**Background**

We install and look after bottling halls for small breweries, and we build the machines ourselves. Our customers still pack crates by hand. We need a bottle crate packing machine that takes crowned bottles off a table and sets them in a crate, with one operator beside it.

**Goals**

- Pack 25 bottles, 18 kg, at a time and fill three crates a minute.
- Leave labels and crowns unmarked.
- Keep hold of the load if the air fails.
- Move only while the operator holds a control. When it is let go, horizontal travel stops within 50 mm.
- Works cost of €12,000 at 20 machines a year.

**Constraints**

- Bottles: 68 ±1.3 mm across, 240 mm high, neck 26 mm under a 33 mm ring, crown 32 mm. The brewery's conveyor pushes them on at 750 mm above the floor.
- Crates: wood, 400 × 400 × 267 mm outside, walls 13 mm, floor 53 mm up. They are pushed by hand across the front on rollers whose tops stand 375 mm above the floor. The machine brings its own length of that roller track.
- Power: works air at 5 bar, at times 6. There is no electric supply, and the floor is hosed down.
- Size: 2.3 m long, 0.75 m wide and 2.1 m high at most, without the crate track and the air hose to the ceiling.
- Mass: 400 kg at most, crate track included. The floor takes anchors.
- Our works cuts, bends, welds and machines steel, and buys castings from a jobbing foundry. Our deburring tumbler takes pieces up to 300 mm long.

---

**From table to crate**

The table is at 750 mm and the crate's floor at 375 + 53 = 428 mm. Letting bottles fall through a grid is cheapest, but after 322 mm they land at 2.5 m/s. I carry them down instead: a head grips 25, a carriage takes it forward, and a lift lowers it through a guide frame.

The head rises 60 mm to clear the table's 20 mm lane dividers, then sinks to 317 mm below picking height. That makes a lift stroke of 377 mm. Travel is 600 mm, a stock cylinder length. At 300 and 250 mm/s, two travels take 4 s and two full lifts 3 s. Short strokes, jaws and delay add about 1.6 s, so 11 of the 20 s remain for crate and bottles.

**Holding 25 necks**

Twenty-five separate grippers would mean 25 small mechanisms, which the cost aim doesn't allow. I use ten long jaws, two to a lane, closing under the neck rings. Labels stay untouched by the grip, and the bottles hang by their shape.

Each pair swings on one rod. A camshaft, 16 mm round with flats 10 mm apart, spreads the jaws 34 mm below that rod. At the lips, 90 mm below it, the gap grows from 25 to 41 mm, which passes the 33 mm ring. Springs do the closing, so lost air can't open the jaws: 2 × 46 N × 15 mm is 1.4 N m on each jaw, or 15 N at the lip.

Opening is the hard stroke. The springs then pull 57 N, which puts 50 N on each side of a cam. With a 4.6 mm arm at the cam's rounded corner, and friction of 0.15 at 8 mm, that is 0.58 N m per shaft. Five cranks with 18 mm of effective arm need about 160 N. A 32 mm cylinder gives 402 N.

Jaws and arms are laser-cut stainless; the camshafts are hardened 420 stainless. The hood over them is cast in A356, because it joins bearing seats, stud bosses and flange pad in one piece. Its 10 mm roof freezes before the bosses, so each heavy spot needs its own riser.

**Lifting and not landing on glass**

Head and bottles weigh about 43 kg, or 422 N. The lift cylinder has an 80 mm bore and a 30 mm rod and pulls 2160 N at 5 bar, far more than lifting needs. The rod also guides the head. At the travel cylinder's full 4.0 m/s², the head pushes with 43 × 4.0 = 172 N about 0.2 m below the bush, which gives 63 MPa at the rod's 17.7 mm thread groove; C45 yields at about 305 MPa. A second, 20 mm rod stops the head from turning.

We make this cylinder: 377 mm isn't a stock stroke, and its cap bolts straight to the carriage. Standing upright, it leaves the machine within the height limit.

Downward pressure is cut to 1 bar, or 503 N. Rollers on the head's sides land on rails that fix picking height and end short of the packing place, so the head can sink only there. A pilot-operated check valve holds it if air fails.

**A carriage that reaches past its wheels**

The head hangs 206 mm ahead of the front axle, on a wheelbase of 630 mm. My load case is the lift snagging at 6 bar: 2592 N. This lifts the rear wheels with 2592 × 206 / 630 = 848 N, so all four wheels run between upper and lower tracks, with 1 mm of play.

Each front wheel then takes about 2.0 kN, carriage weight included. With 81 mm from track to tube, the 20 mm axle sees 205 MPa; it is S355 for that reason. The U-shaped frame of 38 × 4 mm tube sees 89 MPa from the snag at the axle holes.

Wheel, play and two 30 mm tracks add up to 160 mm, hence beams 165 mm deep, of 6 mm plate. With all 98 kg on the rear axle, 466 mm behind the rear post bolts, a beam sees 11 MPa at its bolt holes.

The travel cylinder rides inside the carriage, with its rod tied to the beams' rear ends through a self-aligning coupler. Fixed behind the carriage instead, its 706 mm barrel would make the machine over 2.5 m long. A 50 mm bore reduced to 2 bar pushes 393 N forward and 330 N back. That moves 98 kg at up to 4.0 m/s² before friction, and a person beside it meets less than half the force of full pressure.

**Standing on a wet floor**

Four identical iron legs share one pattern and carry a cast tray. A solid slab in place of the tray would add about 50 kg and use up nearly all of the mass allowance. Head and bottles reach 0.70 m ahead of the legs, a tipping moment of 296 N m, so M16 anchors are required. The table plate is stainless; the frame is painted steel.

At 20 a year, most other steelwork is sawn or bent bar, drilled in jigs, and laser-cut plate, folded where needed. Shafts, wheels and bushes are turned. Plates over 300 mm don't fit the tumbler. Beams, table plate, cylinder plate and conveyor rails are screwed to the router's table through their own holes and chamfered 0.4 mm. How the other long ones, such as the 344 mm jaws, are deburred must still be laid down. The posts' sawn ends are filed before painting.

**Air in place of wiring**

Most valves ride on the carriage, so one 18 mm hose comes from the ceiling and four small ones reach the head. A spring-centred lever drives "pack" and "return". Let go, it dumps the supply and shuts air into both sides of the travel cylinder. Lowering over the crate also needs a button under the other hand. Letting that go raises the load.

**Putting it together**

Base and table frame come first, then guide frame, posts, beams and table plate. The carriage rolls in from the front before the end pieces close the beams. Cylinders, head, bottle-stop roller, valves and crate track follow. Once the grip cylinder and its bracket are off, eight screws free the hood from the jaws.

**Check**

- 25 bottles, 18 kg: met; 2160 N of lift against 422 N.
- Three crates a minute: about 8.6 s of motion in 20 s. To be tested with an operator.
- Labels and crowns: neck grip and rubber-covered rollers. To be tested.
- Load kept without air: springs and check valve provide for it. Leakage to be tested.
- Held control: the lever provides for it. To be tested. Stopping distance: about 40 mm estimated against 50, but not shown. The shut-in air alone takes some 42 mm at mid-travel without friction, and each 0.03 s of valve delay adds 9 mm. If the sum passes 50, travel must be throttled below 300 mm/s, for which the cycle has time. To be tested.
- Bottles: met across the lanes, which are 70 mm wide for 69.3 mm at most. To be tested lengthwise: with every bottle at 66.7 mm, the sixth row's neck rings stand less than 0.5 mm behind the jaws.
- Crate: met; the largest bottles pass its walls by 10 mm at the sides, 12 in front and 15 behind, and the packed crowns pass 6 mm under the guide frame. Table and roller heights are met at 750 and 375 mm.
- Air only: met.
- Hosed floor: not shown. The crate rollers are blackened steel, and no bearing is specified as sealed. Zinc-plated or stainless rollers and sealed bearings must be specified.
- Size: 2.03 × 0.65 × 1.88 m without guards, inside the limits. To be checked with them.
- Mass: 345 kg estimated without guards. To be weighed with them.
- €12,000: not costed; parts and work must be priced, guards included. Ten jaws, a stock travel cylinder, one leg pattern and plain bar and plate serve it.

The weak spots stay open. Two needs are missed: there are no guards, and nothing senses the crate: the operator must look. A head that lands on something presses with 503 + 422 = 925 N until the button is released. Before release, guards must keep all but the hands on lever and button away from head and carriage, also where crates pass, within the 0.10 m of width and 55 kg still free. Their shape has to be worked out round two hands that travel 600 mm with the carriage, and round the crates' way in and out. A valve worked by the crate must block lowering in front of the rails, though not at the table, until one is at the packing place. It would stand on the frame, while the air that lowers the head is switched on the carriage, so how its signal crosses 600 mm of travel has to be worked out too. Whether that crate is empty, only the operator can see. The hood passes the bottle-stop roller by only 3 mm, and the slots let that roller be set 5.5 mm further back, which is 2.5 mm into the hood's way. Set too far forward, it lets the sixth row into the jaws, so it must be set with care. A rear stop that leaves its spindle firmly clamped has still to be worked out; the model has none. The oversized lift bore costs air, and at 6 bar it pulls with 2592 N, less the weight it lifts, on whatever the rising head catches: a smaller bore or a reducer in the raising line has to be worked out before release.

design.py (build123d, millimetres) builds the pieces and their assembly, and ends with product, the parts list, where each made piece names the folder of its shop programs. Its other words: bodies: what moves as one, the first standing still; joins: how the copies of a body hold; joints: a tree, each at 0 in the pose drawn; stops: copies that meet at the end of a range; loops: pins that close a linkage; followers: pushed along until they touch; springs: their two ends; cables: drawn only; order: each copy with the way it comes from, and how far; show: about six seconds of the product at work; stands: false if it is held, hung or bolted down; mounted: what a wall, door or bench holds; carries: the load of its use; yearly: how many are made in a year; spec: the ratings, loads, sizes and flows of such a product; drives: what moves each axis; tools: tool points with their payload. Part 1 of 5:

FILE: design.py
"""Pneumatic bottle crate packer: a carriage, a lift and five lanes of neck jaws move 25 bottles from a table into a crate.

X runs along the beams to the rear, from the front edge of the front posts; Y is across; Z is up from the floor.
"""
from contextlib import contextmanager
from math import asin, cos, degrees, hypot, pi, radians, sin, tan
from typing import NamedTuple

from build123d import *


NEAR, FAR = -1, 1
SIDES = (NEAR, FAR)
UP, DOWN, REAR, FRONT = (0, 0, 1), (0, 0, -1), (1, 0, 0), (-1, 0, 0)
OUT = {NEAR: (0, -1, 0), FAR: (0, 1, 0)}


class Turned(NamedTuple):
    """A round piece along Z from 0."""
    outside: list  # steps: diameter, z at its end
    bore: list = []
    grooves: list = []  # floor diameter, from, to
    threads: list = []  # diameter, pitch, from, to, male
    edge: float = 0.5  # chamfer of the outer corners
    nose: float = 0  # radius at the upper end
    mouth: float = 0  # lead-in of a bore that a seal enters


class Bend(NamedTuple):
    """A bend of a sheet: where it starts in the flat, the way to its flange, degrees up, inside radius, k factor."""
    at: tuple
    toward: tuple
    angle: float
    radius: float
    k: float = 0.43


class Bar(NamedTuple):
    """Flat bar bent in the XY plane round the corners of its centre line."""
    corners: list
    radius: float
    thick: float
    wide: float


def stock(kind, w, h, wall=0):
    """A stock section: w along Y, h along Z."""
    return {"type": kind, "w": w, "h": h, **({"wall": wall} if wall else {})}


def allowance(angle, radius, thick, k=0.43):
    """The flat length of a bend."""
    return radians(abs(angle)) * (radius + k * thick)


# ISO metric screws and nuts, ISO 228 pipe threads
PITCH = {4: 0.7, 5: 0.8, 6: 1, 8: 1.25, 10: 1.5, 12: 1.75}
CLEAR = {4: 4.5, 5: 5.5, 6: 6.6, 8: 9, 10: 11, 12: 13, 16: 18, 20: 21}
FLATS = {4: 7, 5: 8, 6: 10, 8: 13, 10: 16, 12: 18, 16: 24, 20: 30}
BOLT_HEAD = {5: 3.5, 6: 4, 8: 5.3, 10: 6.4}
NUT_H = {5: 4.7, 6: 5.2, 8: 6.8, 10: 8.4, 12: 10.8}
THIN_NUT_H = {12: 6, 16: 8, 20: 10}
LOCK_NUT_H = {6: 7, 8: 9.2, 10: 11.4}
THICK_WASHER = (5.3, 15, 2)  # DIN 7349
WASHER = {6: (6.4, 12, 1.6), 8: (8.4, 16, 1.6), 10: (10.5, 20, 2), 12: (13, 24, 2.5)}
SINK = 2.24  # ISO 10642 head over thread diameter
FINE = 1.5
G14, G14_PITCH = 13.157, 1.337
LEAD_IN = 0.5
EDGE_BREAK, THIN_EDGE_BREAK = 0.4, 0.2  # on the cut edges of plates that are too long to tumble

TRAVERSE = (-83, 517)
LIFT = (-317, 60)  # rubber rings on the piston end both strokes
GRIP_STROKE = 25
RAIL_Z, LIFT_X, SIDE_Y, TABLE_Z = 1253, -166, 250, 750
LANE_PITCH = 71
LANES = [LANE_PITCH * k for k in range(-2, 3)]
AIR_BAR, PEAK_BAR, TRAVERSE_BAR, LOWERING_BAR = 5, 6, 2, 1

# Base
BASE_X, BASE_L, BASE_W = 775, 650, 516
BASE_Z, BASE_DEEP, BASE_WALL, BASE_R, BASE_DRAFT = 588, 33, 10, 24, 2
LEG_H, LEG_W, LEG_TOP, LEG_WALL, LEG_R, LEG_PAD, LEG_INSET = BASE_Z - BASE_DEEP, 78, 108, 9, 20, 16, 3
LEG_SCREWS = [(64, 28), (28, 64)]
ANCHOR_AT = (40, 40)  # M16 floor anchor
LEGS = [Pos(sx * (BASE_L / 2 - LEG_INSET), sy * (BASE_W / 2 - LEG_INSET)) * Rot(0, 0, turn)
        for sx, sy, turn in ((-1, -1, 0), (1, -1, 90), (1, 1, 180), (-1, 1, 270))]
BASE_SCREWS = [tuple((leg * Pos(*at)).position)[:2] for leg in LEGS for at in LEG_SCREWS]
BASE_BOSS_D = 28
CROSS_BEAM, CROSS_BEAM_L, CROSS_BEAM_X, CROSS_BEAM_END = {**stock("box", 200, 120, 6), "r": 12}, 480, 885, 3
CROSS_BEAM_BOLTS = [(dx, y) for dx in (-50, 50) for y in (-150, 150)]

# Table
TABLE_X, TABLE_L, TABLE_T, TABLE_Y = 2, 900, 5, 238
MEMBER, MEMBER_Z = stock("angle", 45, 45, 8), TABLE_Z - TABLE_T
MEMBER_FOOT = MEMBER_Z - MEMBER["h"]
MEMBER_BOLT_Z = 723
CROSS_BAR, CROSS_BAR_L = stock("rect", 8, 35), 2 * (TABLE_Y - MEMBER["wall"])
FOOT_STRIP, FOOT_STRIP_L, FOOT_STRIP_X, FOOT_BOLT_Y = stock("rect", 50, 8), 480, (485, 782), 150
PEDESTAL_Z = BASE_Z + FOOT_STRIP["h"]
PEDESTAL_X, PEDESTAL_T = 463, 8
REAR_PEDESTAL = {**stock("box", 70, 40, 4), "r": 8}
BOTTLE_GUIDE, BOTTLE_GUIDE_X, BOTTLE_GUIDE_Y = stock("rect", 10, 16), (20, 740), 182
TAB_X, TAB_Y, TAB_T = (138, 677), 210, 5
DIVIDER_X, DIVIDER_H, DIVIDER_T = (340, 900), 20, 1  # lanes 70 wide, for bottles of 68 +-1.3
DIVIDER_Y = [y + LANE_PITCH / 2 for y in LANES[:-1]]
DIVIDER_TAB_X, DIVIDER_TAB, DIVIDER_HOLE = (360, 530, 700, 870), (5.8, 4), 6

# Posts, beams and tracks
POST, POST_Z, POST_BEVEL, POST_HOLE = stock("angle", 50, 50, 6), (700, 1340), 38, 28
POST_X = (50, 693)
POST_BOLT_X = (POST_X[0] - POST_HOLE, POST_X[1] + POST_HOLE)
SPACER, SPACER_BOLT_X = stock("rect", 45, SIDE_Y - TABLE_Y), 672
FRONT_SPACER_X, REAR_SPACER_X = (2, 48), (640, 743)
BEAM_X, BEAM_H, BEAM_T = (-45, 1463), 165, 6
BEAM_Y, BEAM_SPARE_HOLES = SIDE_Y - BEAM_T, [(460, 68), (502, 68)]
TRACK, TRACK_X, TRACK_DZ = stock("rect", 30, 16), (-75, 1300), 65  # bright drawn flat, EN 10278 h11
TRACK_Y = BEAM_Y - TRACK["h"]
TRACK_SCREW_X = (-21, 283, 481, 682, 993, 1270)
TRACK_PIN_X, TRACK_PIN = (42, 701, 1240), (3.6, 6, 20)  # pins in jig-drilled holes set the gap between the tracks
END_BOLT_X, END_X, END_TAB_Y, END_TAB_H = -60, -112, 196, 85
END_BEND = Bend((END_X - BEAM_X[0] + 8 + BEAM_T, 0), (-1, 0), 90, 8)
TIE, TIE_X, TIE_END_T, TIE_BOLT_DZ = stock("channel", 180, 65, 6), 1397, 10, 45
TIE_L = 2 * (BEAM_Y - TIE_END_T)
BUFFER_D, BUFFER_L, BUFFER_Y, BUFFER_PLAY = 25, 30, 205, 3  # they catch the carriage only if it overruns its cylinder
BUFFER_POST, BUFFER_POST_L = {"type": "round", "d": 16}, 20
BUFFER_GAP = BUFFER_POST_L + BUFFER_L + BUFFER_PLAY
STRIKER_X, STRIKER_Y, STRIKER_Z, STRIKER_T = (464, 1070), 203, 1345, 4  # the cam that the travel trips roll on
STRIKER_RAMP, STRIKER_RISE, STRIKER_BEND = 30, 8, Bend((0, 0), (0, 1), 90, STRIKER_T, 0.38)
STRIKER_BEND_Z = STRIKER_Z - STRIKER_T / 2 - STRIKER_BEND.radius
STRIKER_BOLT_X, STRIKER_BOLT_Z, STRIKER_SLOT = (510, 770, 1030), 1323, 16

# Head rails and hairpins
SIDE_RAIL, SIDE_RAIL_L, SIDE_RAIL_Z, SIDE_RAIL_BOLT_Z = stock("angle", 40, 60, 5), 743, 1027, 990
CLAMP, CLAMP_L, CLAMP_X = stock("rect", 35, 8), 68, 300
HAIRPIN_T, HAIRPIN_W, HAIRPIN_R, HAIRPIN_NOSE_X, HAIRPIN_SLOPE, HAIRPIN_TAIL = 8, 30, 34, -194, 30, 140
HAIRPIN_REAR_X, HAIRPIN_Y, HAIRPIN_Z = 335, SIDE_Y - HAIRPIN_W / 2, SIDE_RAIL_Z + HAIRPIN_T / 2
RAMP, RAMP_SLOPE = stock("rect", 50, HAIRPIN_W), 8
RAMP_MID_T = HAIRPIN_T - RAMP["w"] / 2 * tan(radians(RAMP_SLOPE))
SLOPE_COS, SLOPE_SIN = cos(radians(HAIRPIN_SLOPE)), sin(radians(HAIRPIN_SLOPE))
HAIRPIN_APEX = HAIRPIN_R / tan(radians(HAIRPIN_SLOPE / 2))
HAIRPIN_END = ((HAIRPIN_APEX + HAIRPIN_TAIL) * SLOPE_COS - HAIRPIN_APEX, -(HAIRPIN_APEX + HAIRPIN_TAIL) * SLOPE_SIN)
HAIRPIN = Bar([(HAIRPIN_REAR_X - HAIRPIN_NOSE_X, 0), (-HAIRPIN_APEX, 0), HAIRPIN_END], HAIRPIN_R, HAIRPIN_T, HAIRPIN_W)
FOOT_T, FOOT_R, FOOT_Y, FOOT_BOLT_Z, FOOT_END_Z = 6, 8, 276, (797, 768), 755
FOOT_X = POST_X[0] - POST["wall"] - FOOT_T
FOOT_RUN = (FOOT_X - FOOT_R + (FOOT_R + FOOT_T / 2) * SLOPE_SIN - HAIRPIN_NOSE_X - HAIRPIN_END[0]) / SLOPE_COS
FOOT_KNEE_Z = HAIRPIN_Z + HAIRPIN_END[1] - FOOT_RUN * SLOPE_SIN - (FOOT_R + FOOT_T / 2) * SLOPE_COS
FOOT_BEND = Bend((FOOT_RUN, 0), (1, 0), HAIRPIN_SLOPE - 90, FOOT_R)

# Guide frame and rollers
GUIDE_X, GUIDE_SIZE, GUIDE_Z, GUIDE_BAR = -252, 500, 714, stock("rect", 8, 40)
GUIDE_HALF, GUIDE_MID_Z = GUIDE_SIZE / 2, GUIDE_Z - GUIDE_BAR["h"] / 2
GUIDE_BAR_AT = GUIDE_HALF - GUIDE_BAR["w"] / 2
CRANKED_T, PIVOT_X = 8, 542
HOOK, HOOK_L, HOOK_X = stock("angle", 30, 30, 6), 36, 226
ROLLER_D, ROLLER_L, ROLLER_AT, ROLLER_Z = 42, {"Guide": 335, "Arm": 361}, 206, 697
ROLLER_BUSH = Turned([(28.68, 18), (36, 22)], [(12.2, 22)])
ROLLER_TUBE_D, ROLLER_TUBE_BORE, ROLLER_TUBE_L = 32, 28, {kind: length - 8 for kind, length in ROLLER_L.items()}
ROLLER_SLEEVE, ROLLER_SLEEVE_L = {"type": "tube", "d": ROLLER_D, "wall": 5}, {kind: length - 16 for kind, length in ROLLER_L.items()}
SPINDLE, SPINDLE_L = {"type": "round", "d": 12}, ROLLER_L["Guide"] + 1
CORNER_T, CORNER_NOTCH, CORNER_SCREW, OIL_HOLE_AT = 3, 186, 184, 182
CORNER_BEND_AT = SPINDLE_L / 2 + 2 * CORNER_T - GUIDE_HALF
CORNER_BENDS = [Bend((CORNER_BEND_AT, 0), (-1, 0), -90, CORNER_T, 0.38), Bend((0, CORNER_BEND_AT), (0, -1), -90, CORNER_T, 0.38)]

# Crate rail
HANGER_Y, HANGER_X = 215, GUIDE_X - GUIDE_HALF - 4
HANGER = Bar([(0, 0), (0, -62), (39, -122), (39, -217)], 24, 8, 30)
HANGER_Z, HANGER_BOLT_Z = 712, 510
CRATE_RAIL = Bar([(-315, 14), (-262, 0), (280, 0), (335, 22)], 60, 8, 45)
CRATE_RAIL_FACE, CRATE_RAIL_Z = HANGER_X + HANGER.corners[-1][0] + HANGER.thick / 2, 495
FINGER_Y, FINGER_T, FINGER_LUG = (-160, 88), 8, stock("rect", 20, 20)
FINGER_X, FINGER_BACK, FINGER_EDGE = CRATE_RAIL_FACE - FINGER_LUG["h"] / 2, 10, 20
FINGER_NOSE, FINGER_NOSE_R = (28, 121), 3  # a 90 degree nose; the far one stops the crate's corner at the packing place
SHOULDER_D, SHOULDER_L, SHOULDER_THREAD_L = 8, 10, 11  # ISO 7379
FINGER_Z = CRATE_RAIL_Z - (SHOULDER_L + WASHER[8][2]) / 2
FINGER_SCREW_DY, FINGER_PLATE_DY, FINGER_PLATE_T, FINGER_PLATE_KNEE = 45, (78, 97), 3, 23
LOCK_SPRING = {"wire": 1.4, "outer": 9, "active_coils": 9, "free_length": 27, "fitted_length": 23, "ends": "closed"}  # 34 N; 69 N behind a crate, which is 25 N at the nose
FINGER_PLATE_WEB = LOCK_SPRING["fitted_length"] - 3 * FINGER_PLATE_T
FINGER_PLATE_TURN = allowance(90, FINGER_PLATE_T, FINGER_PLATE_T, 0.38)
FINGER_PLATE_BENDS = [Bend((FINGER_PLATE_KNEE, 0), (-1, 0), -90, FINGER_PLATE_T, 0.38),
                      Bend((FINGER_PLATE_KNEE - FINGER_PLATE_TURN - FINGER_PLATE_WEB, 0), (-1, 0), 90, FINGER_PLATE_T, 0.38)]

# Crate conveyor, crate and bottles
CONVEYOR_Y = [-410 + 100 * k for k in range(13)]
CONVEYOR_Z, CONVEYOR_D, CONVEYOR_HALF, CONVEYOR_T = 345, 60, 218, 6
STAND_Y, STAND_BOLT_Z = (-360, 740), (320, 348)
STAND_HALF = CONVEYOR_HALF + CONVEYOR_T + 4
STAND = Bar([(-STAND_HALF, 364), (-STAND_HALF, 4), (STAND_HALF, 4), (STAND_HALF, 364)], 20, 8, 50)
CRATE_SIZE, CRATE_WALL, CRATE_Y, CRATE_OUT_Y = (400, 400, 267), 13, FINGER_Y[0] - FINGER_Y[1], 500
CRATE_FLOOR = 53  # the packed crowns pass 6 under the guide frame
CRATE_GUIDE = Bar([(-380, -18), (-330, 0), (660, 0)], 60, 8, 30)  # with the crate rail it leaves the crate 3 of play
CRATE_GUIDE_X, CRATE_GUIDE_Z = GUIDE_X + CRATE_SIZE[0] / 2, 515
GUIDE_POST, GUIDE_POST_Y, GUIDE_POST_Z = stock("rect", 30, 10), (-260, 240), (305, 525)
FINGER_REACH = FINGER_X + FINGER_NOSE[0] + FINGER_NOSE_R - (CRATE_GUIDE_X - CRATE_SIZE[0])
FINGER_SWING = degrees(asin(FINGER_REACH / FINGER_NOSE[1]))
BOTTLE_D, BOTTLE_H = 68, 240
BOTTLE_X = [372 + BOTTLE_D * k for k in range(6)]

# Carriage
SADDLE_X, CYLINDER_PLATE_X, CYLINDER_PLATE_T, TRAVERSE_Z = 62, 750, 10, 1313
PLUG_RIM = 8
TUBE_D, TUBE_WALL, TUBE_Y, TUBE_X, TUBE_BEND = 38, 4, 135, (-462, CYLINDER_PLATE_X - PLUG_RIM), 60
TUBE_PLUG = Turned([(TUBE_D, PLUG_RIM), (TUBE_D - 2 * TUBE_WALL - 0.4, 20)], [(10, 20)], threads=[(10, PITCH[10], 0, 20, False)])
TUBE_CORNERS = [(TUBE_X[1], -TUBE_Y), (TUBE_X[0], -TUBE_Y), (TUBE_X[0], TUBE_Y), (TUBE_X[1], TUBE_Y)]
TUBE_TOP, TUBE_INNER = RAIL_Z + TUBE_D / 2, TUBE_Y - TUBE_D / 2
VENT_X = -350
AXLE_X = (END_X + BEAM_T + BUFFER_GAP + 10 - TRAVERSE[0], 670)
AXLE_L, WHEEL_Y, BEARING_Y = 478, 242, 235
AXLE = Turned([(15, 15), (20, AXLE_L - 15), (15, AXLE_L)], grooves=[(14.3, 2.9, 4), (14.3, AXLE_L - 4, AXLE_L - 2.9)])  # 6202 seats, DIN 471 grooves
WHEEL = Turned([(99, 14.7), (112, 21)], [(35, 18), (30, 21)], [(37, 5.4, 7)])  # 1 of play between the tracks, 6202 seat, DIN 472 groove
BED_X, BED_T, BED_Z = (-245, 22), 10, RAIL_Z + 5
BULKHEADS = [(-230, -96), (-230, -68), (-198, 88)]
SELECTOR_AT, SELECTOR_BOLT = (-8, 60), 47
MAST_AT, MAST_W, MAST_T, MAST_Z, MAST_SLOT_X = (11, -26), 40, 4, 1813, -12
MAST_BEND = Bend((0, 0), (1, 0), 90, MAST_T, 0.38)
UPRIGHT_X, UPRIGHT_Y, UPRIGHT_JOG = -208, TUBE_Y + 2, 12
UPRIGHT = {side: Bar([(0, 0), (0, 53), (UPRIGHT_JOG, jog), (UPRIGHT_JOG, top)], 60, 6, 35) for side, jog, top in ((NEAR, 123, 208), (FAR, 105, 165))}
UPRIGHT_FACE = UPRIGHT_Y + UPRIGHT_JOG + 3
ARCH_X, ARCH_TOP, ARCH_HALF = (218, 377), (1452, 1427), (30, 40)
TIMER_PLATE, TIMER_PLATE_L, TIMER_DX, TIMER_Y = stock("rect", 40, 5), 90, 28, -10
STAY, STAY_L, STAY_X, STAY_HOLE = stock("angle", 40, 60, 5), 56, (-50, 468, 536), 9  # table, rail and crate trip; the wide holes set each by 2 either way
PAD, PAD_L, START_AT = stock("rect", 25, 6), 54, (-458, -100)
LEVER_BRACKET, LEVER_BRACKET_L, LEVER_X, LEVER_Y = stock("angle", 60, 50, 5), 48, -322, -152
LUG, LUG_L, LUG_X, LUG_Y, LUG_BOLT_Z = stock("rect", 35, 35), 74, -232, 164, (1182, 1217)
ARM_T, ARM_X, ARM_W, ARM_Y, ARM_Z, ARM_H, ARM_TIP_X = 8, -214, 48, 187, 810, 42, -445
ARM_SLOT_X, ARM_JOG_Z, ARM_JOG, ARM_R = (-421, -360), 1124, 38, 10
ARM_ROLLER_X = -365  # set back in its slots, so that five rows stand under the head and the sixth behind the jaws
FEED = BOTTLE_X[0] - (ARM_ROLLER_X + TRAVERSE[1] + (ROLLER_D + BOTTLE_D) / 2)
BATCH_RUN = TRAVERSE[1] + FEED
ARM_SLANT = (ARM_Y - LUG_Y - (2 * ARM_R + ARM_T) * (1 - cos(radians(ARM_JOG)))) / sin(radians(ARM_JOG))
ARM_SPINDLE_L = 420
ARM_SPINDLE = Turned([(12, ARM_SPINDLE_L)], threads=[(12, PITCH[12], 0, 35, True), (12, PITCH[12], ARM_SPINDLE_L - 35, ARM_SPINDLE_L, True)])

# Lift cylinder
BORE, BARREL_D, CAP_D, ROD_D = 80, 92, 110, 30
SPIGOT_D, SPIGOT_L, CAP_BODY, SOCKET, GASKET_T = 50, 14, 30, 18, 1
CAP_FLOOR = SPIGOT_L + CAP_BODY
CAP_BOLTS = [(42 * cos(radians(a)), 42 * sin(radians(a))) for a in (45, 135, 225, 315)]
CAP_PORT_Z = SPIGOT_L + CAP_BODY / 2
ROD_CAP = Turned([(SPIGOT_D - 0.3, SPIGOT_L), (CAP_D, CAP_FLOOR + SOCKET)], [(38, 34), (ROD_D + 0.5, CAP_FLOOR), (BARREL_D, CAP_FLOOR + SOCKET)],
                 [(35.1, 37, 41), (BARREL_D + 1, CAP_FLOOR, CAP_FLOOR + 4)], [(BARREL_D, FINE, CAP_FLOOR + 4, CAP_FLOOR + SOCKET, False)], 1)
BLIND_CAP_L = 44
BLIND_CAP = Turned([(CAP_D, 28), (52, BLIND_CAP_L)], [(BARREL_D, SOCKET), (34, SOCKET + 12), (G14, BLIND_CAP_L)], [(BARREL_D + 1, SOCKET - 4, SOCKET)],
                   [(BARREL_D, FINE, 0, SOCKET - 4, False), (G14, G14_PITCH, SOCKET + 12, BLIND_CAP_L, False)], 1)  # G1/4 port
ROD_BUSH = Turned([(38.08, 30)], [(ROD_D + 0.16, 30)])  # pressing in closes the bore by 0.07
DISC_T, CUP_T, FOLLOWER_T = 8, 3, 8
PISTON_L = DISC_T + 2 * CUP_T + 2 * FOLLOWER_T
PISTON_DISC = Turned([(BORE - 0.2, DISC_T)], [(16.1, DISC_T)])
FOLLOWER = Turned([(68, FOLLOWER_T)], [(16.1, FOLLOWER_T)])
BUMPER = (32, 64, 12)
LIFT_ROOM = LIFT[1] - LIFT[0] + PISTON_L + 2 * BUMPER[2]
PISTON_Z = BED_Z + CAP_BODY + BUMPER[2] - LIFT[0]
BARREL_L = LIFT_ROOM - 2 * GASKET_T
LIFT_BARREL = Turned([(BARREL_D, BARREL_L)], [(BORE, BARREL_L)], mouth=1.5,
                     threads=[(BARREL_D, FINE, 0, SOCKET + 2, True), (BARREL_D, FINE, BARREL_L - SOCKET - 2, BARREL_L, True)])

# Traverse cylinder, ISO 15552 bore 50, and its self-aligning rod coupler
TRAVERSE_BORE, TRAVERSE_ROD_D, TRAVERSE_CAP_W, TRAVERSE_CAP_L, TRAVERSE_PISTON_L = 50, 20, 64, 38, 30
TRAVERSE_SPIGOT_D, TRAVERSE_SPIGOT_L, TRAVERSE_ROD_OUT, TRAVERSE_THREAD_L = 40, 28, 37, 32
TRAVERSE_L = TRAVERSE[1] - TRAVERSE[0] + TRAVERSE_PISTON_L + 2 * TRAVERSE_CAP_L
TRAVERSE_SCREWS = [(y, z) for y in (-23.25, 23.25) for z in (-23.25, 23.25)]
TRAVERSE_PORT_X = (TRAVERSE_CAP_L / 2 - TRAVERSE_L, -TRAVERSE_CAP_L / 2)
COUPLER_D, COUPLER_L, COUPLER_X = 45, 71, CYLINDER_PLATE_X + TRAVERSE[1] + TRAVERSE_ROD_OUT + 10

# Head
HEAD_Z, HEAD_L, HEAD_W, HEAD_H, HEAD_R, HEAD_WALL, HEAD_ROOF = 1080, 350, 360, 68, 20, 6, 10
HEAD_NOTCH_L, HEAD_NOTCH_H, HEAD_PAD = 304, 19, 6
FLANGE_W, FLANGE_T, HUB_L = 110, 12, 26
FLANGE_BOLTS = [(x, y) for x in (-40, 40) for y in (-40, 40)]
HUB_SPIGOT_D, HUB_SPIGOT_L = 30, 8
FLANGE_HUB = Turned([(HUB_SPIGOT_D - 0.2, HUB_SPIGOT_L), (40, HUB_SPIGOT_L + HUB_L)], [(17, HUB_SPIGOT_L + HUB_L)], edge=1)
HUB_Z = HEAD_Z + HEAD_PAD + FLANGE_T
LIFT_ROD_L = PISTON_Z + PISTON_L + 10 - HUB_Z
LIFT_ROD = Turned([(20, 42), (ROD_D, PISTON_Z - HUB_Z), (16, LIFT_ROD_L)], grooves=[(17.7, 39, 42)],
                  threads=[(20, FINE, 0, 39, True), (16, FINE, LIFT_ROD_L - 14, LIFT_ROD_L, True)], edge=1)  # the lower thread sets the head's height over the crate's floor
HOOD_BOSS, HOOD_BOSS_AT = Turned([(26, 30)], [(11, 30)], edge=1), [(-34, -118), (114, -74)]
SLING_AT, SLING = (132, -30), Bar([(-19, 56), (-19, 3), (19, 3), (19, 56)], 9, 6, 20)  # its cheeks end square
GUIDE_ROD_AT, GUIDE_ROD_L, COLLAR_Z = (-70, -13), 690, 1667
GUIDE_ROD = Turned([(12, 16), (20, GUIDE_ROD_L)], grooves=[(9.4, 12.5, 16)], threads=[(12, PITCH[12], 0, 12.5, True)], nose=8)
GUIDE_BUSH = Turned([(25.06, 20), (34, 45)], [(20.4, 45)])  # it only keeps the head from turning, so it runs with 0.3 of play
TRIP_COLLAR = Turned([(32, 26)], [(20.05, 26)], edge=3)
STUD_X, STUD_Y, STUD_SEAT_D = -22, 177.5, 33
STUD_BOSS_Y = HEAD_W / 2 - 15
SIDE_ROLLER_D, SIDE_ROLLER_Y = 42, 220
STUD_Z = SIDE_RAIL_Z + HAIRPIN_T + SIDE_ROLLER_D / 2
ROLLER_STUD = Turned([(12, 22), (32, 64.3), (13.95, 75.7), (10, 90)], grooves=[(9.4, 18.5, 22), (7.7, 75.7, 78.2)],
                     threads=[(12, PITCH[12], 0, 18.5, True), (10, PITCH[10], 78.2, 90, True)])  # its tip passes the posts by 4.5
SIDE_ROLLER = Turned([(SIDE_ROLLER_D, 16)], [(14, 11), (26, 16)], edge=1)

# Jaws, cams and cranks inside the head
PIVOT_Z, CAM_Z, CAM_D, CAM_FLATS, CRANK_R = 1058, 1024, 16, 10, 22
JAW_OPEN = degrees(asin((CAM_D - CAM_FLATS) / 2 / (PIVOT_Z - CAM_Z)))
CRANK_SWING = degrees(asin(GRIP_STROKE / 2 / CRANK_R))
BEARER_X, BEARER_T, BEARER_Z, BEARER_SCREW_Y = 85, 10, 1068, (-122, -35, 35, 122)
JAW_T, JAW_L, JAW_Y, JAW_Z, JAW_LIP, JAW_ARM_T = 3, 344, 27.5, 974, 13.5, 6  # the lips hang low enough for their pads to pass under the beads
JAW_BEND = Bend((0, 0), (0, -1), 90, 4)
JAW_END_Z, JAW_TOP_Z = 1004, 1030
JAW_FLARE, JAW_PAD_L = (14, 5.5), 336  # the flared ends lead the necks in
CAM_BAR_D, CAM_CORNER_R, JAW_BUSH = 18, 3, (8.02, 10.04, JAW_ARM_T)
END_PLAY = 0.6
JAW_ARM_X = (END_PLAY - BEARER_X, BEARER_X - 2 * (END_PLAY + JAW_ARM_T))
SPRING_X, SPRING_Z = (-55, 55), 1043
SPRING_OPEN_Z = PIVOT_Z + JAW_Y * sin(radians(JAW_OPEN)) + (SPRING_Z - PIVOT_Z) * cos(radians(JAW_OPEN))
EAR_WEB, EAR_HOLE = 4, 5  # a spring's hook stands upright round the web over the hole, so the web lies on the spring's axis
HOOK_RELIEF_D, HOOK_RELIEF_Y, HOOK_RELIEF_Z = 16, 167, 1054  # room in the hood's side walls for the outer lanes' hooks
# the lengths are inside the hooks, which bear on the webs' outer edges: 57 N open, 46 N closed at 55.9
JAW_SPRING = {"wire": 1.8, "outer": 13, "active_coils": 14, "free_length": 46, "fitted_length": 58.3, "ends": "hooks"}
CAMSHAFT_X, CAMSHAFT_L, CAM_FLAT_X = -105, 201, (68, BEARER_X - END_PLAY)
CAMSHAFT = Turned([(9.95, END_PLAY - BEARER_X - CAMSHAFT_X), (CAM_BAR_D, BEARER_X - END_PLAY - CAMSHAFT_X), (9.95, CAMSHAFT_L)], edge=0.3)
CAM_BUSH = Turned([(14.05, BEARER_T)], [(10.06, BEARER_T)], edge=0.3)
PIVOT_ROD_L = 198
PIVOT_ROD = Turned([(7.95, PIVOT_ROD_L)], grooves=[(6, 2.75, 3.5), (6, PIVOT_ROD_L - 3.5, PIVOT_ROD_L - 2.75)])  # DIN 6799 grooves
CRANK_X, CRANK_T = -104, 8
LINK_X, LINK_T, LINK_Z, LINK_PIN_Y, LINK_ARM_Y = -111, 6, 1053, 100, -136
LINK_PIN = Turned([(6, 9), (14, 18.9), (7.8, 25.5), (6, 36)], grooves=[(4.5, 7, 9), (4.5, 25.5, 27.5)], threads=[(6, PITCH[6], 0, 7, True), (6, PITCH[6], 27.5, 36, True)], edge=0.3)
LINK_SLOT = (56, 10)
LINK_EYE, LINK_EYE_TOP = (10, 8.3), 16  # an upright slot, in which the clevis finds the height of its cylinder

# Grip cylinder
GRIP_X, GRIP_Y, GRIP_Z, GRIP_BORE, GRIP_ROD_D, GRIP_BODY_L = LINK_X + LINK_T / 2, 119, 1140, 32, 12, 94 + GRIP_STROKE
GRIP_SCREWS = [(x, z) for x in (-16.25, 16.25) for z in (-16.25, 16.25)]  # ISO 15552 pattern for bore 32
GRIP_BRACKET_T, GRIP_BRACKET_X, GRIP_FOOT_BOLTS = 6, (-50, 28), [(-36, 152), (2, 152)]
GRIP_BEND = Bend((0, 0), (0, -1), -90, 8)
GRIP_REACH = GRIP_Y - LINK_ARM_Y + GRIP_STROKE / 2
CLEVIS_SHIM = (8.1, 14, 1)  # DIN 988; two fill the clevis beside the link bar

# Valves
PILOT_BOLT, PILOT_AXIS, PILOT_TIP, PILOT_STROKE = 19.5, 13, 45, 4
ROLLER_TIP, ROLLER_STROKE, ROLLER_PRESS, TRIP_ROLLER_D = 53, 8, 5, 14  # the roller valves switch at 2.5
TRIP_Y = STRIKER_Y + ROLLER_PRESS - ROLLER_TIP
FEED_TRIP_X, FEED_TRIP_Y, FEED_BOLT_DX = LIFT_X + STUD_X + TRAVERSE[1], 210, (96, 126)
FEED_STAY = Bar([(-28, 3), (36, 3), (76, 32), (138, 32)], 15, 6, 25)
FEED_TRIP_Z = STUD_Z - ROLLER_STUD.outside[1][0] / 2 + ROLLER_PRESS - 1 - ROLLER_TIP
MAST_SLOT, MAST_SLOT_Z, TRIP_Z = (60, 7), (1737, 1347), (1742, 1357)  # the slots set the trips in height, and by 1 either way in depth
STOP_AT, STOP_NECK, STOP_BOLT_Y, STOP_BOLT_DZ = (-26, -56, 1594), 14, -52, 15
STOP_BRACKET_T = 3
STOP_BEND = Bend((MAST_AT[0] - STOP_AT[0] - STOP_BRACKET_T, 0), (1, 0), -90, STOP_BRACKET_T, 0.38)
SUPPLY_PIPE, SUPPLY_PIPE_L = {"type": "tube", "d": 10, "wall": 1.5}, 225
MAIN_PIPE, MAIN_BEND, TEE_X, TEE_Y, TEE_Z, TEE_SEAT = {"type": "tube", "d": 8, "wall": 1}, 24, (162, 8), -100, 1574, 17
RISER_CORNERS = [(-292, -129, 1336), (-268, -129, 1336), (-232, -150, 1336), (-170, -150, 1336), (TEE_X[0], TEE_Y, 1336), (TEE_X[0], TEE_Y, TEE_Z - TEE_SEAT)]
NIPPLE, NIPPLE_L = {"type": "tube", "d": 6, "wall": 1}, 24
LIFT_VALVE_DX, LIFT_VALVE_Z, LIFT_VALVE_BOLT, PIPE_CLAMP_Z = 10, 1443, 22, 1403
LEVER_SCREWS, LEVER_PIVOT_Z, LEVER_SWING = [(-11, 47), (11, 47)], 100, 20
HEAD_VALVE_AT, HEAD_VALVE_BOLT = (-148, -100), 21


def roller_tube(kind):
    """Drawn tube with a seat for a bush in each end."""
    length, seat = ROLLER_TUBE_L[kind], 28.6
    return Turned([(ROLLER_TUBE_D, length)], [(seat, 19), (ROLLER_TUBE_BORE, length - 19), (seat, length)], edge=0.4)


def arch(k):
    """An arch over the traverse barrel, whose legs point at the middles of the carriage tubes."""
    high, half = ARCH_TOP[k] - RAIL_Z, ARCH_HALF[k]
    short = TUBE_D / 2 / hypot(TUBE_Y - half, high)
    y, z = TUBE_Y - (TUBE_Y - half) * short, high * short
    return Bar([(-y, z), (-half, high), (half, high), (y, z)], 15, 6, 25)


# ---------------------------------------------------------------- Features

HOLES = []  # the hole table: every machined hole that has been drawn, for the drill jig and the mill


def rod(at, along, d, length, mode=Mode.ADD):
    """A cylinder from a point along a direction."""
    add(Solid.make_cylinder(d / 2, length, Plane(at, z_dir=along)), mode=mode)


def block(x, y, z, mode=Mode.ADD):
    """A box between the limits x, y and z."""
    add(Solid.make_box(x[1] - x[0], y[1] - y[0], z[1] - z[0], Plane((x[0], y[0], z[0]))), mode=mode)


def hexagon(at, along, flats, length, mode=Mode.ADD):
    """A hexagonal prism from a point along a direction."""
    plane, r = Plane(at, z_dir=along), flats / 2 / cos(pi / 6)
    rim = Wire.make_polygon([plane.from_local_coords((r * cos(k * pi / 3), r * sin(k * pi / 3))) for k in range(6)])
    add(Solid.extrude(Face(rim), plane.z_dir * length), mode=mode)


def drill(points, along, d, depth, kind="drill", blind=False, sink=0, pitch=0):
    """Holes that are drilled, reamed or tapped; a blind thread has its core hole three pitches deeper."""
    pitch = (pitch or PITCH[d]) if kind == "tap" else 0
    core = round(d - pitch + 0.001, 1) if pitch else d
    way = Vector(along).normalized()
    for at in points:
        rod(at, way, d, depth, Mode.SUBTRACT)
        if blind:
            rod(at, way, core, depth + 3 * pitch, Mode.SUBTRACT)
            add(Solid.make_cone(core / 2, 0, 0.3 * core, Plane(Vector(at) + way * (depth + 3 * pitch), z_dir=way)), mode=Mode.SUBTRACT)
        if sink:
            add(Solid.make_cone(sink / 2, 0, sink / 2, Plane(at, z_dir=way)), mode=Mode.SUBTRACT)
        HOLES.append({"at": tuple(at), "along": tuple(way), "d": d, "core": core, "pitch": pitch, "depth": depth, "kind": kind, "blind": blind, "sink": sink})


def pierce(points, d):
    """Round holes in the sketch."""
    with Locations(*points):
        Circle(d / 2, mode=Mode.SUBTRACT)


def outline(points, radius=0):
    """A sketch through corner points, with rounded corners."""
    turning = sum(a[0] * b[1] - a[1] * b[0] for a, b in zip(points, points[1:] + points[:1]))
    with BuildSketch() as sketch:
        Polygon(*(points if turning > 0 else points[::-1]), align=None)
        if radius:
            fillet(sketch.vertices(), radius)
    return sketch.sketch


def oblong(x, y, radius=0):
    """A rectangle between the limits x and y."""
    return outline([(x[0], y[0]), (x[1], y[0]), (x[1], y[1]), (x[0], y[1])], radius)


def symmetric(half):
    """The corner points of one half, followed by their mirror images."""
    return half + [(-x, y) for x, y in reversed(half)]


def cross_section(section):
    """A stock section across X."""
    kind, w, h, wall, r = section["type"], section.get("w"), section.get("h"), section.get("wall", 0), section.get("r", 0)
    with BuildSketch(Plane.YZ) as sketch:
        if kind in ("round", "tube"):
            Circle(section["d"] / 2)
            if wall:
                Circle(section["d"] / 2 - wall, mode=Mode.SUBTRACT)
        elif kind == "angle":
            add(outline([(0, 0), (w, 0), (w, wall), (wall, wall), (wall, h), (0, h)]))
        elif kind == "channel":
            add(outline(symmetric([(w / 2, 0), (w / 2, h), (w / 2 - wall, h), (w / 2 - wall, wall)])))
        elif kind == "box":
            RectangleRounded(w, h, r)
            RectangleRounded(w - 2 * wall, h - 2 * wall, r - wall, mode=Mode.SUBTRACT)
        else:
            Rectangle(w, h)
    return sketch.sketch


def stepped(piece, inside=False):
    """Corner points (r, z) of a round piece's outside or bore, with a chamfer on every corner that stands out."""
    steps, sign = (piece.bore, -1) if inside else (piece.outside, 1)
    points, start = [], 0
    for k, (d, end) in enumerate(steps):
        for z, neighbour, way in ((start, k - 1, 1), (end, k + 1, -1)):
            drop = sign * (d - steps[neighbour][0]) / 2 if 0 <= neighbour < len(steps) else d
            pitches = [p for major, p, a, b, male in piece.threads if major == d and male != inside and z in (a, b)]
            size = round(0.7 * pitches[0], 1) if pitches else piece.mouth or min(LEAD_IN, piece.edge) if inside else piece.edge
            points += [(d / 2 - sign * size, z), (d / 2, z + way * size)][::way] if drop > size else [(d / 2, z)]
        start = end
    return points


def in_bore(piece, groove):
    """Whether a groove opens into the bore."""
    return bool(piece.bore) and any(groove[1] < end and 0 < groove[0] - d < 6 for d, end in piece.bore)


def turned(piece):
    """A round piece: its half section, less the grooves, revolved."""
    length = piece.outside[-1][1]
    outer = stepped(piece)
    if piece.nose:
        outer[-2:] = [(piece.outside[-1][0] / 2, length)]
    with BuildPart() as part:
        with BuildSketch(Plane.XZ) as half:
            add(outline(outer + (stepped(piece, True)[::-1] or [(0, length), (0, 0)])))
            if piece.nose:
                fillet(half.vertices().group_by(Axis.Y)[-1].sort_by(Axis.X)[-1], piece.nose)
            for groove in piece.grooves:
                add(oblong((0, groove[0] / 2) if in_bore(piece, groove) else (groove[0] / 2, groove[0]), groove[1:]), mode=Mode.SUBTRACT)
        revolve(axis=Axis.Z)
    return part.part


def with_tommy_hole(piece, z, d):
    """A round piece with a blind hole in its side, for the hook spanner that screws it in."""
    with BuildPart() as part:
        add(turned(piece))
        drill([(max(piece.outside)[0] / 2, 0, z)], FRONT, d, d, blind=True)
    return part.part


def sawn(section, length):
    """A length of stock along X."""
    with BuildPart() as part:
        extrude(cross_section(section), length, dir=REAR)
    return part.part


def plate(flat, thick, bends=()):
    """A flat blank of that thickness, folded at each bend; the last bend lies furthest from the base."""
    with BuildPart() as blank:
        extrude(flat, thick, dir=UP)
    solid = blank.part.solid()
    for bend in reversed(bends):
        way, start = Vector(*bend.toward), Vector(*bend.at)
        length = allowance(bend.angle, bend.radius, thick, bend.k)
        base = solid.split(Plane(start, z_dir=way), Keep.BOTTOM)
        flange = solid.split(Plane(start + way * length, z_dir=way), Keep.TOP)
        up = bend.angle > 0
        hinge = Axis(start + Vector(0, 0, thick + bend.radius if up else -bend.radius), way.cross(Vector(UP if up else DOWN)))
        root = base.faces().sort_by(Axis(start, way))[-1]
        solid = base.fuse(Solid.revolve(root, abs(bend.angle), hinge), flange.translate(-way * length).rotate(hinge, abs(bend.angle))).solid()
    with BuildPart() as part:
        add(solid)
    return part.part


def bent(bar):
    """Flat bar swept along its centre line."""
    with BuildPart() as part:
        with BuildLine() as path:
            FilletPolyline(*bar.corners, radius=bar.radius)
        with BuildSketch(Plane(Vector(*bar.corners[0]), x_dir=UP, z_dir=Vector(*bar.corners[1]) - Vector(*bar.corners[0]))):
            Rectangle(bar.wide, bar.thick)
        sweep(path=path.wire())
    return part.part


def bent_tube(corners, radius, d, wall):
    """Tube swept along its centre line."""
    with BuildPart() as part:
        with BuildLine() as path:
            FilletPolyline(*corners, radius=radius)
        with BuildSketch(Plane(Vector(*corners[0]), x_dir=UP, z_dir=Vector(*corners[1]) - Vector(*corners[0]))):
            Circle(d / 2)
            Circle(d / 2 - wall, mode=Mode.SUBTRACT)
        sweep(path=path.wire())
    return part.part


def ring(bore, d, length):
    """A plain ring on Z from 0."""
    with BuildPart() as part:
        with BuildSketch():
            Circle(d / 2)
            Circle(bore / 2, mode=Mode.SUBTRACT)
        extrude(amount=length)
    return part.part


# ---------------------------------------------------------------- Base and table

def leg_form(extra):
    """The leg before it is hollowed; extra is machining stock on both ends."""
    with BuildPart() as part:
        with BuildSketch(Plane.XY.offset(-extra)) as plan:
            add(outline([(0, 0), (LEG_TOP, 0), (LEG_TOP, LEG_WALL), (LEG_WALL, LEG_TOP), (0, LEG_TOP)]))
            fillet(plan.vertices().sort_by_distance((0, 0, 0))[0], LEG_R)
        extrude(amount=LEG_H + 2 * extra)
    return part.part


def leg_casting(extra=0):
    """An angle leg with a corbel and a three-cornered pad at each end."""
    diagonal = Plane((0, 0, 0), x_dir=(1, 1, 0), z_dir=(1, -1, 0))
    with BuildPart() as part:
        add(leg_form(extra))
        with BuildPart(mode=Mode.SUBTRACT) as hollow:
            with BuildSketch() as room:
                add(oblong((LEG_WALL, 2 * LEG_TOP), (LEG_WALL, 2 * LEG_TOP), LEG_R - LEG_WALL))
            extrude(amount=LEG_H)
            with BuildSketch(diagonal):
                add(outline([(0, LEG_PAD + 2), (LEG_TOP, LEG_PAD - 2), (LEG_TOP, LEG_H - LEG_PAD + 2), (0, LEG_H - LEG_PAD - 2)]))
            extrude(amount=2 * LEG_TOP, both=True, mode=Mode.INTERSECT)
            ends = hollow.faces().sort_by(Axis.Z)
            fillet([e for e in ends[0].edges() + ends[-1].edges() if e.center().X + e.center().Y < LEG_TOP], 4)
        for plane in (Plane.XZ, Plane.YZ):
            with BuildSketch(plane):
                with BuildLine():
                    top = Line((LEG_W, 90), (LEG_W, LEG_H - 90))
                    TangentArc(top @ 1, (LEG_TOP + 1, LEG_H - 23), tangent=(0, 1))
                    Line((LEG_TOP + 1, LEG_H - 23), (LEG_TOP + 1, 23))
                    TangentArc(top @ 0, (LEG_TOP + 1, 23), tangent=(0, -1))
                make_face()
            extrude(amount=2 * LEG_WALL, both=True, mode=Mode.SUBTRACT)
    return part.part


def make_leg():
    with BuildPart() as part:
        add(leg_casting())
        drill([(x, y, LEG_H) for x, y in LEG_SCREWS], DOWN, 10, LEG_PAD + 1, "tap")
        drill([(*ANCHOR_AT, 0)], UP, CLEAR[16], LEG_PAD + 1)
    return part.part


def base_form(extra):
    """The base top before it is hollowed; extra is machining stock above and below."""
    grow = extra * tan(radians(BASE_DRAFT))
    with BuildPart() as part:
        with BuildSketch(Plane.XY.offset(-BASE_DEEP - extra)):
            RectangleRounded(BASE_L + 2 * grow, BASE_W + 2 * grow, BASE_R + grow)
        extrude(amount=BASE_DEEP + 2 * extra, taper=BASE_DRAFT)
    return part.part


def base_casting(extra=0):
    """A shallow tray, open below, with a boss at each leg screw."""
    grow = extra * tan(radians(BASE_DRAFT))
    with BuildPart() as part:
        add(base_form(extra))
        with BuildPart(mode=Mode.SUBTRACT) as hollow:
            with BuildSketch(Plane.XY.offset(-BASE_DEEP - extra)):
                RectangleRounded(BASE_L - 2 * (BASE_WALL - grow), BASE_W - 2 * (BASE_WALL - grow), BASE_R - BASE_WALL + grow)
            extrude(amount=BASE_DEEP + extra - BASE_WALL, taper=BASE_DRAFT)
            fillet(hollow.edges().group_by(Axis.Z)[-1], 3)
        with Locations(*[(x, y, -BASE_DEEP - extra) for x, y in BASE_SCREWS]):
            Cone(BASE_BOSS_D / 2 - grow, BASE_BOSS_D / 2 + 1, BASE_DEEP - 5 + extra, align=(Align.CENTER, Align.CENTER, Align.MIN))
        fillet([e for e in part.edges().filter_by_position(Axis.Z, -BASE_WALL - 0.1, -BASE_WALL + 0.1) if e.is_closed], 2)
    return part.part


def make_base_top():
    with BuildPart() as part:
        add(base_casting())
        drill([(x, y, 0) for x, y in BASE_SCREWS], DOWN, CLEAR[10], BASE_DEEP, sink=SINK * 10)
        drill([(x - BASE_X, s * FOOT_BOLT_Y, 0) for x in FOOT_STRIP_X for s in SIDES], DOWN, 10, BASE_WALL, "tap")
        drill([(CROSS_BEAM_X + dx - BASE_X, y, 0) for dx, y in CROSS_BEAM_BOLTS], DOWN, CLEAR[6], BASE_WALL)
    return part.part


def make_cross_beam():
    with BuildPart() as part:
        add(sawn(CROSS_BEAM, CROSS_BEAM_L))
        drill([(CROSS_BEAM_L / 2 + y, dx, CROSS_BEAM["h"] / 2) for dx, y in CROSS_BEAM_BOLTS], DOWN, 6, CROSS_BEAM["wall"], "tap")
    return part.part


def make_cross_beam_end():
    with BuildPart() as part:
        with BuildSketch():
            RectangleRounded(CROSS_BEAM["w"] - 5, CROSS_BEAM["h"] - 5, CROSS_BEAM["r"] - 2)
        extrude(amount=CROSS_BEAM_END)
    return part.part


def along_angle(side, x, length):
    """A mirrored pair of angles is measured from opposite ends."""
    return x if side == FAR else length - x


def side_member(side):
    with BuildPart() as part:
        add(sawn(MEMBER, TABLE_L))
        web = {x: (along_angle(side, x - TABLE_X, TABLE_L), 0, MEMBER_Z - MEMBER_BOLT_Z) for x in (*POST_BOLT_X, SPACER_BOLT_X, PIVOT_X)}
        drill([web.pop(PIVOT_X)], OUT[FAR], 10, MEMBER["wall"], "tap")
        drill(web.values(), OUT[FAR], CLEAR[10], MEMBER["wall"])
        drill([(along_angle(side, x - TABLE_X, TABLE_L), TABLE_Y - TAB_Y, 0) for x in TAB_X], UP, 8, MEMBER["wall"], "tap")
    return part.part


def make_side_member_near():
    return side_member(NEAR)


def make_side_member_far():
    return side_member(FAR)


def make_cross_bar():
    return sawn(CROSS_BAR, CROSS_BAR_L)


def make_foot_strip():
    with BuildPart() as part:
        add(sawn(FOOT_STRIP, FOOT_STRIP_L))
        drill([(FOOT_STRIP_L / 2 + s * FOOT_BOLT_Y, 0, FOOT_STRIP["h"] / 2) for s in SIDES], DOWN, CLEAR[10], FOOT_STRIP["h"])
    return part.part


def make_front_pedestal():
    neck, top = MEMBER_FOOT - PEDESTAL_Z, MEMBER_Z - MEMBER["wall"] - PEDESTAL_Z
    with BuildPart() as part:
        extrude(outline(symmetric([(TABLE_Y, 0), (182, neck), (CROSS_BAR_L / 2, neck), (CROSS_BAR_L / 2, top)]), 1), PEDESTAL_T)
    return part.part


def make_rear_pedestal():
    return sawn(REAR_PEDESTAL, MEMBER_FOOT - PEDESTAL_Z)


def make_hook():
    return sawn(HOOK, HOOK_L)

def make_table_plate():
    with BuildPart() as part:
        with BuildSketch():
            add(oblong((-8, TABLE_L), (-TABLE_Y + 2, TABLE_Y - 2), 4))
            pierce([(x - TABLE_X, s * TAB_Y) for x in TAB_X for s in SIDES], CLEAR[8])
            pierce([(x - TABLE_X, y) for x in DIVIDER_TAB_X for y in DIVIDER_Y], DIVIDER_HOLE)
        extrude(amount=TABLE_T)
    return part.part


def make_lane_divider():
    """Its tabs stand in the table's holes and are welded from below."""
    front, rear = DIVIDER_X
    with BuildPart() as part:
        with BuildSketch() as flat:
            add(outline([(front, 0), (rear, 0), (rear, 4), (rear - 50, DIVIDER_H), (front, DIVIDER_H)]))
            fillet(flat.vertices().group_by(Axis.Y)[-1], 8)
            with Locations(*[(x, 0) for x in DIVIDER_TAB_X]):
                Rectangle(*DIVIDER_TAB, align=(Align.CENTER, Align.MAX))
        extrude(amount=DIVIDER_T)
    return part.part


def make_bottle_guide():
    return sawn(BOTTLE_GUIDE, BOTTLE_GUIDE_X[1] - BOTTLE_GUIDE_X[0])


def make_guide_tab():
    with BuildPart() as part:
        with BuildSketch():
            RectangleRounded(40, 2 * (TAB_Y - BOTTLE_GUIDE_Y) - BOTTLE_GUIDE["w"], 2)
            SlotCenterToCenter(10, CLEAR[8], rotation=90, mode=Mode.SUBTRACT)
        extrude(amount=TAB_T)
    return part.part


# ---------------------------------------------------------------- Posts, beams and rails

def post(upward, front):
    """An angle with bevelled ends, measured from its foot (upward) or from its top."""
    length, bevel = POST_Z[1] - POST_Z[0], POST["h"] * tan(radians(POST_BEVEL))
    place = {z: z - POST_Z[0] if upward else POST_Z[1] - z for z in (MEMBER_BOLT_Z, SIDE_RAIL_BOLT_Z, RAIL_Z - TRACK_DZ, RAIL_Z + TRACK_DZ, *FOOT_BOLT_Z)}
    with BuildPart() as part:
        add(sawn(POST, length))
        with BuildSketch(Plane.XZ):
            add(outline([(0, 0), (length, 0), (length - bevel, POST["h"]), (bevel, POST["h"])]))
        extrude(amount=POST["w"], both=True, mode=Mode.INTERSECT)
        drill([(x, POST_HOLE, 0) for z, x in place.items() if z not in FOOT_BOLT_Z], UP, CLEAR[10], POST["wall"])
        if front:
            drill([(place[z], 0, FOOT_Y - SIDE_Y) for z in FOOT_BOLT_Z], OUT[FAR], CLEAR[6], POST["wall"])
    return part.part


def make_front_post_near():
    return post(upward=True, front=True)


def make_front_post_far():
    return post(upward=False, front=True)


def make_rear_post_near():
    return post(upward=False, front=False)


def make_rear_post_far():
    return post(upward=True, front=False)


def spacer(limits, bolts):
    with BuildPart() as part:
        add(sawn(SPACER, limits[1] - limits[0]))
        drill([(x - limits[0], 0, SPACER["h"] / 2) for x in bolts], DOWN, CLEAR[10], SPACER["h"])
    return part.part


def make_front_spacer():
    return spacer(FRONT_SPACER_X, POST_BOLT_X[:1])


def make_rear_spacer():
    return spacer(REAR_SPACER_X, (SPACER_BOLT_X, POST_BOLT_X[1]))


def make_beam():
    with BuildPart() as part:
        with BuildSketch():
            add(oblong(BEAM_X, (-BEAM_H / 2, BEAM_H / 2), 1))
            pierce([(x, s * TRACK_DZ) for x in TRACK_SCREW_X for s in SIDES], CLEAR[8])
            pierce([(x, s * TRACK_DZ) for x in POST_BOLT_X for s in SIDES], CLEAR[10])
            pierce(BEAM_SPARE_HOLES, CLEAR[6])
            pierce([(TIE_X + TIE["h"] / 2, s * TIE_BOLT_DZ) for s in SIDES], CLEAR[10])
        extrude(amount=BEAM_T)
        drill([(x, s * TRACK_DZ, BEAM_T) for x in TRACK_PIN_X for s in SIDES], DOWN, TRACK_PIN[1], BEAM_T)
    return part.part


def make_track():
    """The inner face is +Z; every track can take the striker."""
    face = TRACK["h"] / 2
    with BuildPart() as part:
        add(sawn(TRACK, TRACK_X[1] - TRACK_X[0]))
        drill([(x - TRACK_X[0], 0, face) for x in TRACK_SCREW_X], DOWN, 8, TRACK["h"], "tap")
        drill([(x - TRACK_X[0], 0, face) for x in POST_BOLT_X], DOWN, CLEAR[10], TRACK["h"], sink=SINK * 10)
        drill([(END_BOLT_X - TRACK_X[0], 0, face)], DOWN, CLEAR[8], TRACK["h"], sink=SINK * 8)
        drill([(x - TRACK_X[0], 0, face) for x in TRACK_PIN_X], DOWN, TRACK_PIN[1], TRACK["h"])
        drill([(x - TRACK_X[0], STRIKER_BOLT_Z - RAIL_Z - TRACK_DZ, face) for x in STRIKER_BOLT_X], DOWN, 6, TRACK["h"], "tap")
    return part.part


def end_piece_flat():
    start = END_BEND.at[0]
    tip = start - allowance(90, END_BEND.radius, BEAM_T) - (BEAM_Y - END_BEND.radius - END_TAB_Y)
    half = [(0, BEAM_H / 2), (-28, BEAM_H / 2), (start + 1, END_TAB_H / 2), (tip, END_TAB_H / 2)]
    with BuildSketch() as flat:
        add(outline(half + [(x, -y) for x, y in reversed(half)], 1))
        pierce([(END_BOLT_X - BEAM_X[0], s * TRACK_DZ) for s in SIDES], CLEAR[8])
    return flat.sketch


def make_end_piece():
    return plate(end_piece_flat(), BEAM_T, [END_BEND])


def make_buffer_post():
    with BuildPart() as part:
        add(sawn(BUFFER_POST, BUFFER_POST_L))
        drill([(BUFFER_POST_L, 0, 0)], FRONT, 6, BUFFER_POST_L, "tap")
    return part.part


def make_rear_tie():
    with BuildPart() as part:
        add(sawn(TIE, TIE_L))
        drill([(TIE_L / 2, TRAVERSE_Z - RAIL_Z, 0)], UP, CLEAR[20], TIE["wall"])
    return part.part


def make_tie_end():
    with BuildPart() as part:
        extrude(oblong((0, TIE["h"]), (-TIE["w"] / 2, TIE["w"] / 2), 1), TIE_END_T)
        drill([(TIE["h"] / 2, s * TIE_BOLT_DZ, TIE_END_T) for s in SIDES], DOWN, 10, TIE_END_T, "tap")
    return part.part


def striker_flat():
    """Y is 0 where the bend starts; the flange's edge is the cam, and the slots set its ramp along the track."""
    edge = allowance(90, STRIKER_BEND.radius, STRIKER_T, STRIKER_BEND.k) + TRACK_Y - STRIKER_Y - STRIKER_T - STRIKER_BEND.radius
    toe, bolts = STRIKER_X[0] - STRIKER_RISE / tan(radians(STRIKER_RAMP)), STRIKER_BOLT_Z - STRIKER_BEND_Z
    with BuildSketch() as flat:
        add(outline([(toe, bolts - 9), (STRIKER_X[1], bolts - 9), (STRIKER_X[1], edge), (STRIKER_X[0], edge), (toe, edge - STRIKER_RISE)], 3))
        with Locations(*[(x, bolts) for x in STRIKER_BOLT_X]):
            SlotCenterToCenter(STRIKER_SLOT, CLEAR[6], mode=Mode.SUBTRACT)
    return flat.sketch


def make_striker():
    return plate(striker_flat(), STRIKER_T, [STRIKER_BEND])


def side_rail(side):
    with BuildPart() as part:
        add(sawn(SIDE_RAIL, SIDE_RAIL_L))
        for x, size in ((POST_BOLT_X[0], 10), (CLAMP_X, 8), (POST_BOLT_X[1], 10)):
            drill([(along_angle(side, x, SIDE_RAIL_L), 0, SIDE_RAIL_Z - SIDE_RAIL_BOLT_Z)], OUT[FAR], CLEAR[size], SIDE_RAIL["wall"])
        if side == FAR:
            drill([(FEED_TRIP_X + dx, 0, SIDE_RAIL_Z - FEED_TRIP_Z) for dx in FEED_BOLT_DX], OUT[FAR], CLEAR[6], SIDE_RAIL["wall"])
    return part.part


def make_side_rail_near():
    return side_rail(NEAR)


def make_side_rail_far():
    return side_rail(FAR)


def make_hairpin():
    return bent(HAIRPIN)


def make_rail_ramp():
    """A wedge that ends the hairpin; it lies on X = 0."""
    half = RAMP["w"] / 2
    with BuildPart() as part:
        extrude(outline([(0, -half), (2 * RAMP_MID_T - HAIRPIN_T, -half), (HAIRPIN_T, half), (0, half)]), RAMP["h"] / 2, both=True)
    return part.part


def make_feed_stay():
    with BuildPart() as part:
        add(bent(FEED_STAY))
        drill([(s * PILOT_BOLT, 0, 0) for s in SIDES], OUT[FAR], 5, FEED_STAY.thick, "tap")
        drill([(dx, FEED_STAY.corners[-1][1] - FEED_STAY.thick / 2, 0) for dx in FEED_BOLT_DX], OUT[FAR], 6, FEED_STAY.thick, "tap")
    return part.part


def hairpin_foot_flat(side):
    """A dog-leg that carries the hairpin's tail outward, round the post."""
    half, out = HAIRPIN_W / 2, side * (FOOT_Y - HAIRPIN_Y)
    knee = FOOT_RUN + allowance(FOOT_BEND.angle, FOOT_R, FOOT_T) + FOOT_KNEE_Z
    middle = [(0, 0), (12, 0), (88, out), (knee - FOOT_END_Z, out)]
    with BuildSketch() as flat:
        add(outline([(x, y - half) for x, y in middle] + [(x, y + half) for x, y in reversed(middle)]))
        fillet(flat.vertices().filter_by_position(Axis.X, 1, FOOT_RUN), 30)
        fillet(flat.vertices().group_by(Axis.X)[-1], 4)
        pierce([(knee - z, out) for z in FOOT_BOLT_Z], CLEAR[6])
    return flat.sketch


def make_hairpin_foot_near():
    return plate(hairpin_foot_flat(NEAR), FOOT_T, [FOOT_BEND])


def make_hairpin_foot_far():
    return plate(hairpin_foot_flat(FAR), FOOT_T, [FOOT_BEND])


def make_rail_clamp():
    with BuildPart() as part:
        add(sawn(CLAMP, CLAMP_L))
        drill([(SIDE_RAIL_Z + HAIRPIN_T - SIDE_RAIL_BOLT_Z, 0, CLAMP["h"] / 2)], DOWN, CLEAR[8], CLAMP["h"])
    return part.part


# ---------------------------------------------------------------- Guide frame, crate rail and conveyor

def make_guide_side_bar():
    with BuildPart() as part:
        add(sawn(GUIDE_BAR, GUIDE_SIZE))
        drill([(GUIDE_HALF + s * at, 0, GUIDE_BAR["h"] / 2) for s in SIDES for at in (CORNER_SCREW, GUIDE_BAR_AT)], DOWN, 4, 10, "tap", blind=True)
    return part.part


def make_guide_end_bar():
    half = GUIDE_HALF - GUIDE_BAR["w"]
    with BuildPart() as part:
        add(sawn(GUIDE_BAR, 2 * half))
        drill([(half + s * CORNER_SCREW, 0, GUIDE_BAR["h"] / 2) for s in SIDES], DOWN, 4, 10, "tap", blind=True)
        drill([(half + s * HANGER_Y, -GUIDE_BAR["w"] / 2, 0) for s in SIDES], OUT[FAR], CLEAR[10], GUIDE_BAR["w"])
    return part.part


def make_cranked_arm():
    """The origin is the wing nut's bolt; the toe reaches under the guide frame."""
    heel, sole = GUIDE_X + GUIDE_HALF, GUIDE_Z - GUIDE_BAR["h"]
    corners = [(heel - 25, 650), (164, 650), (214, MEMBER_FOOT), (570, MEMBER_FOOT), (570, MEMBER_Z), (196, MEMBER_Z), (143, 690), (heel, 690), (heel, sole), (heel - 25, sole)]
    with BuildPart() as part:
        with BuildSketch() as flat:
            add(outline([(x - PIVOT_X, z - MEMBER_BOLT_Z) for x, z in corners]))
            fillet(flat.vertices().filter_by_position(Axis.X, 100 - PIVOT_X, 100), 4)
            pierce([(0, 0)], CLEAR[10])
        extrude(amount=CRANKED_T)
    return part.part
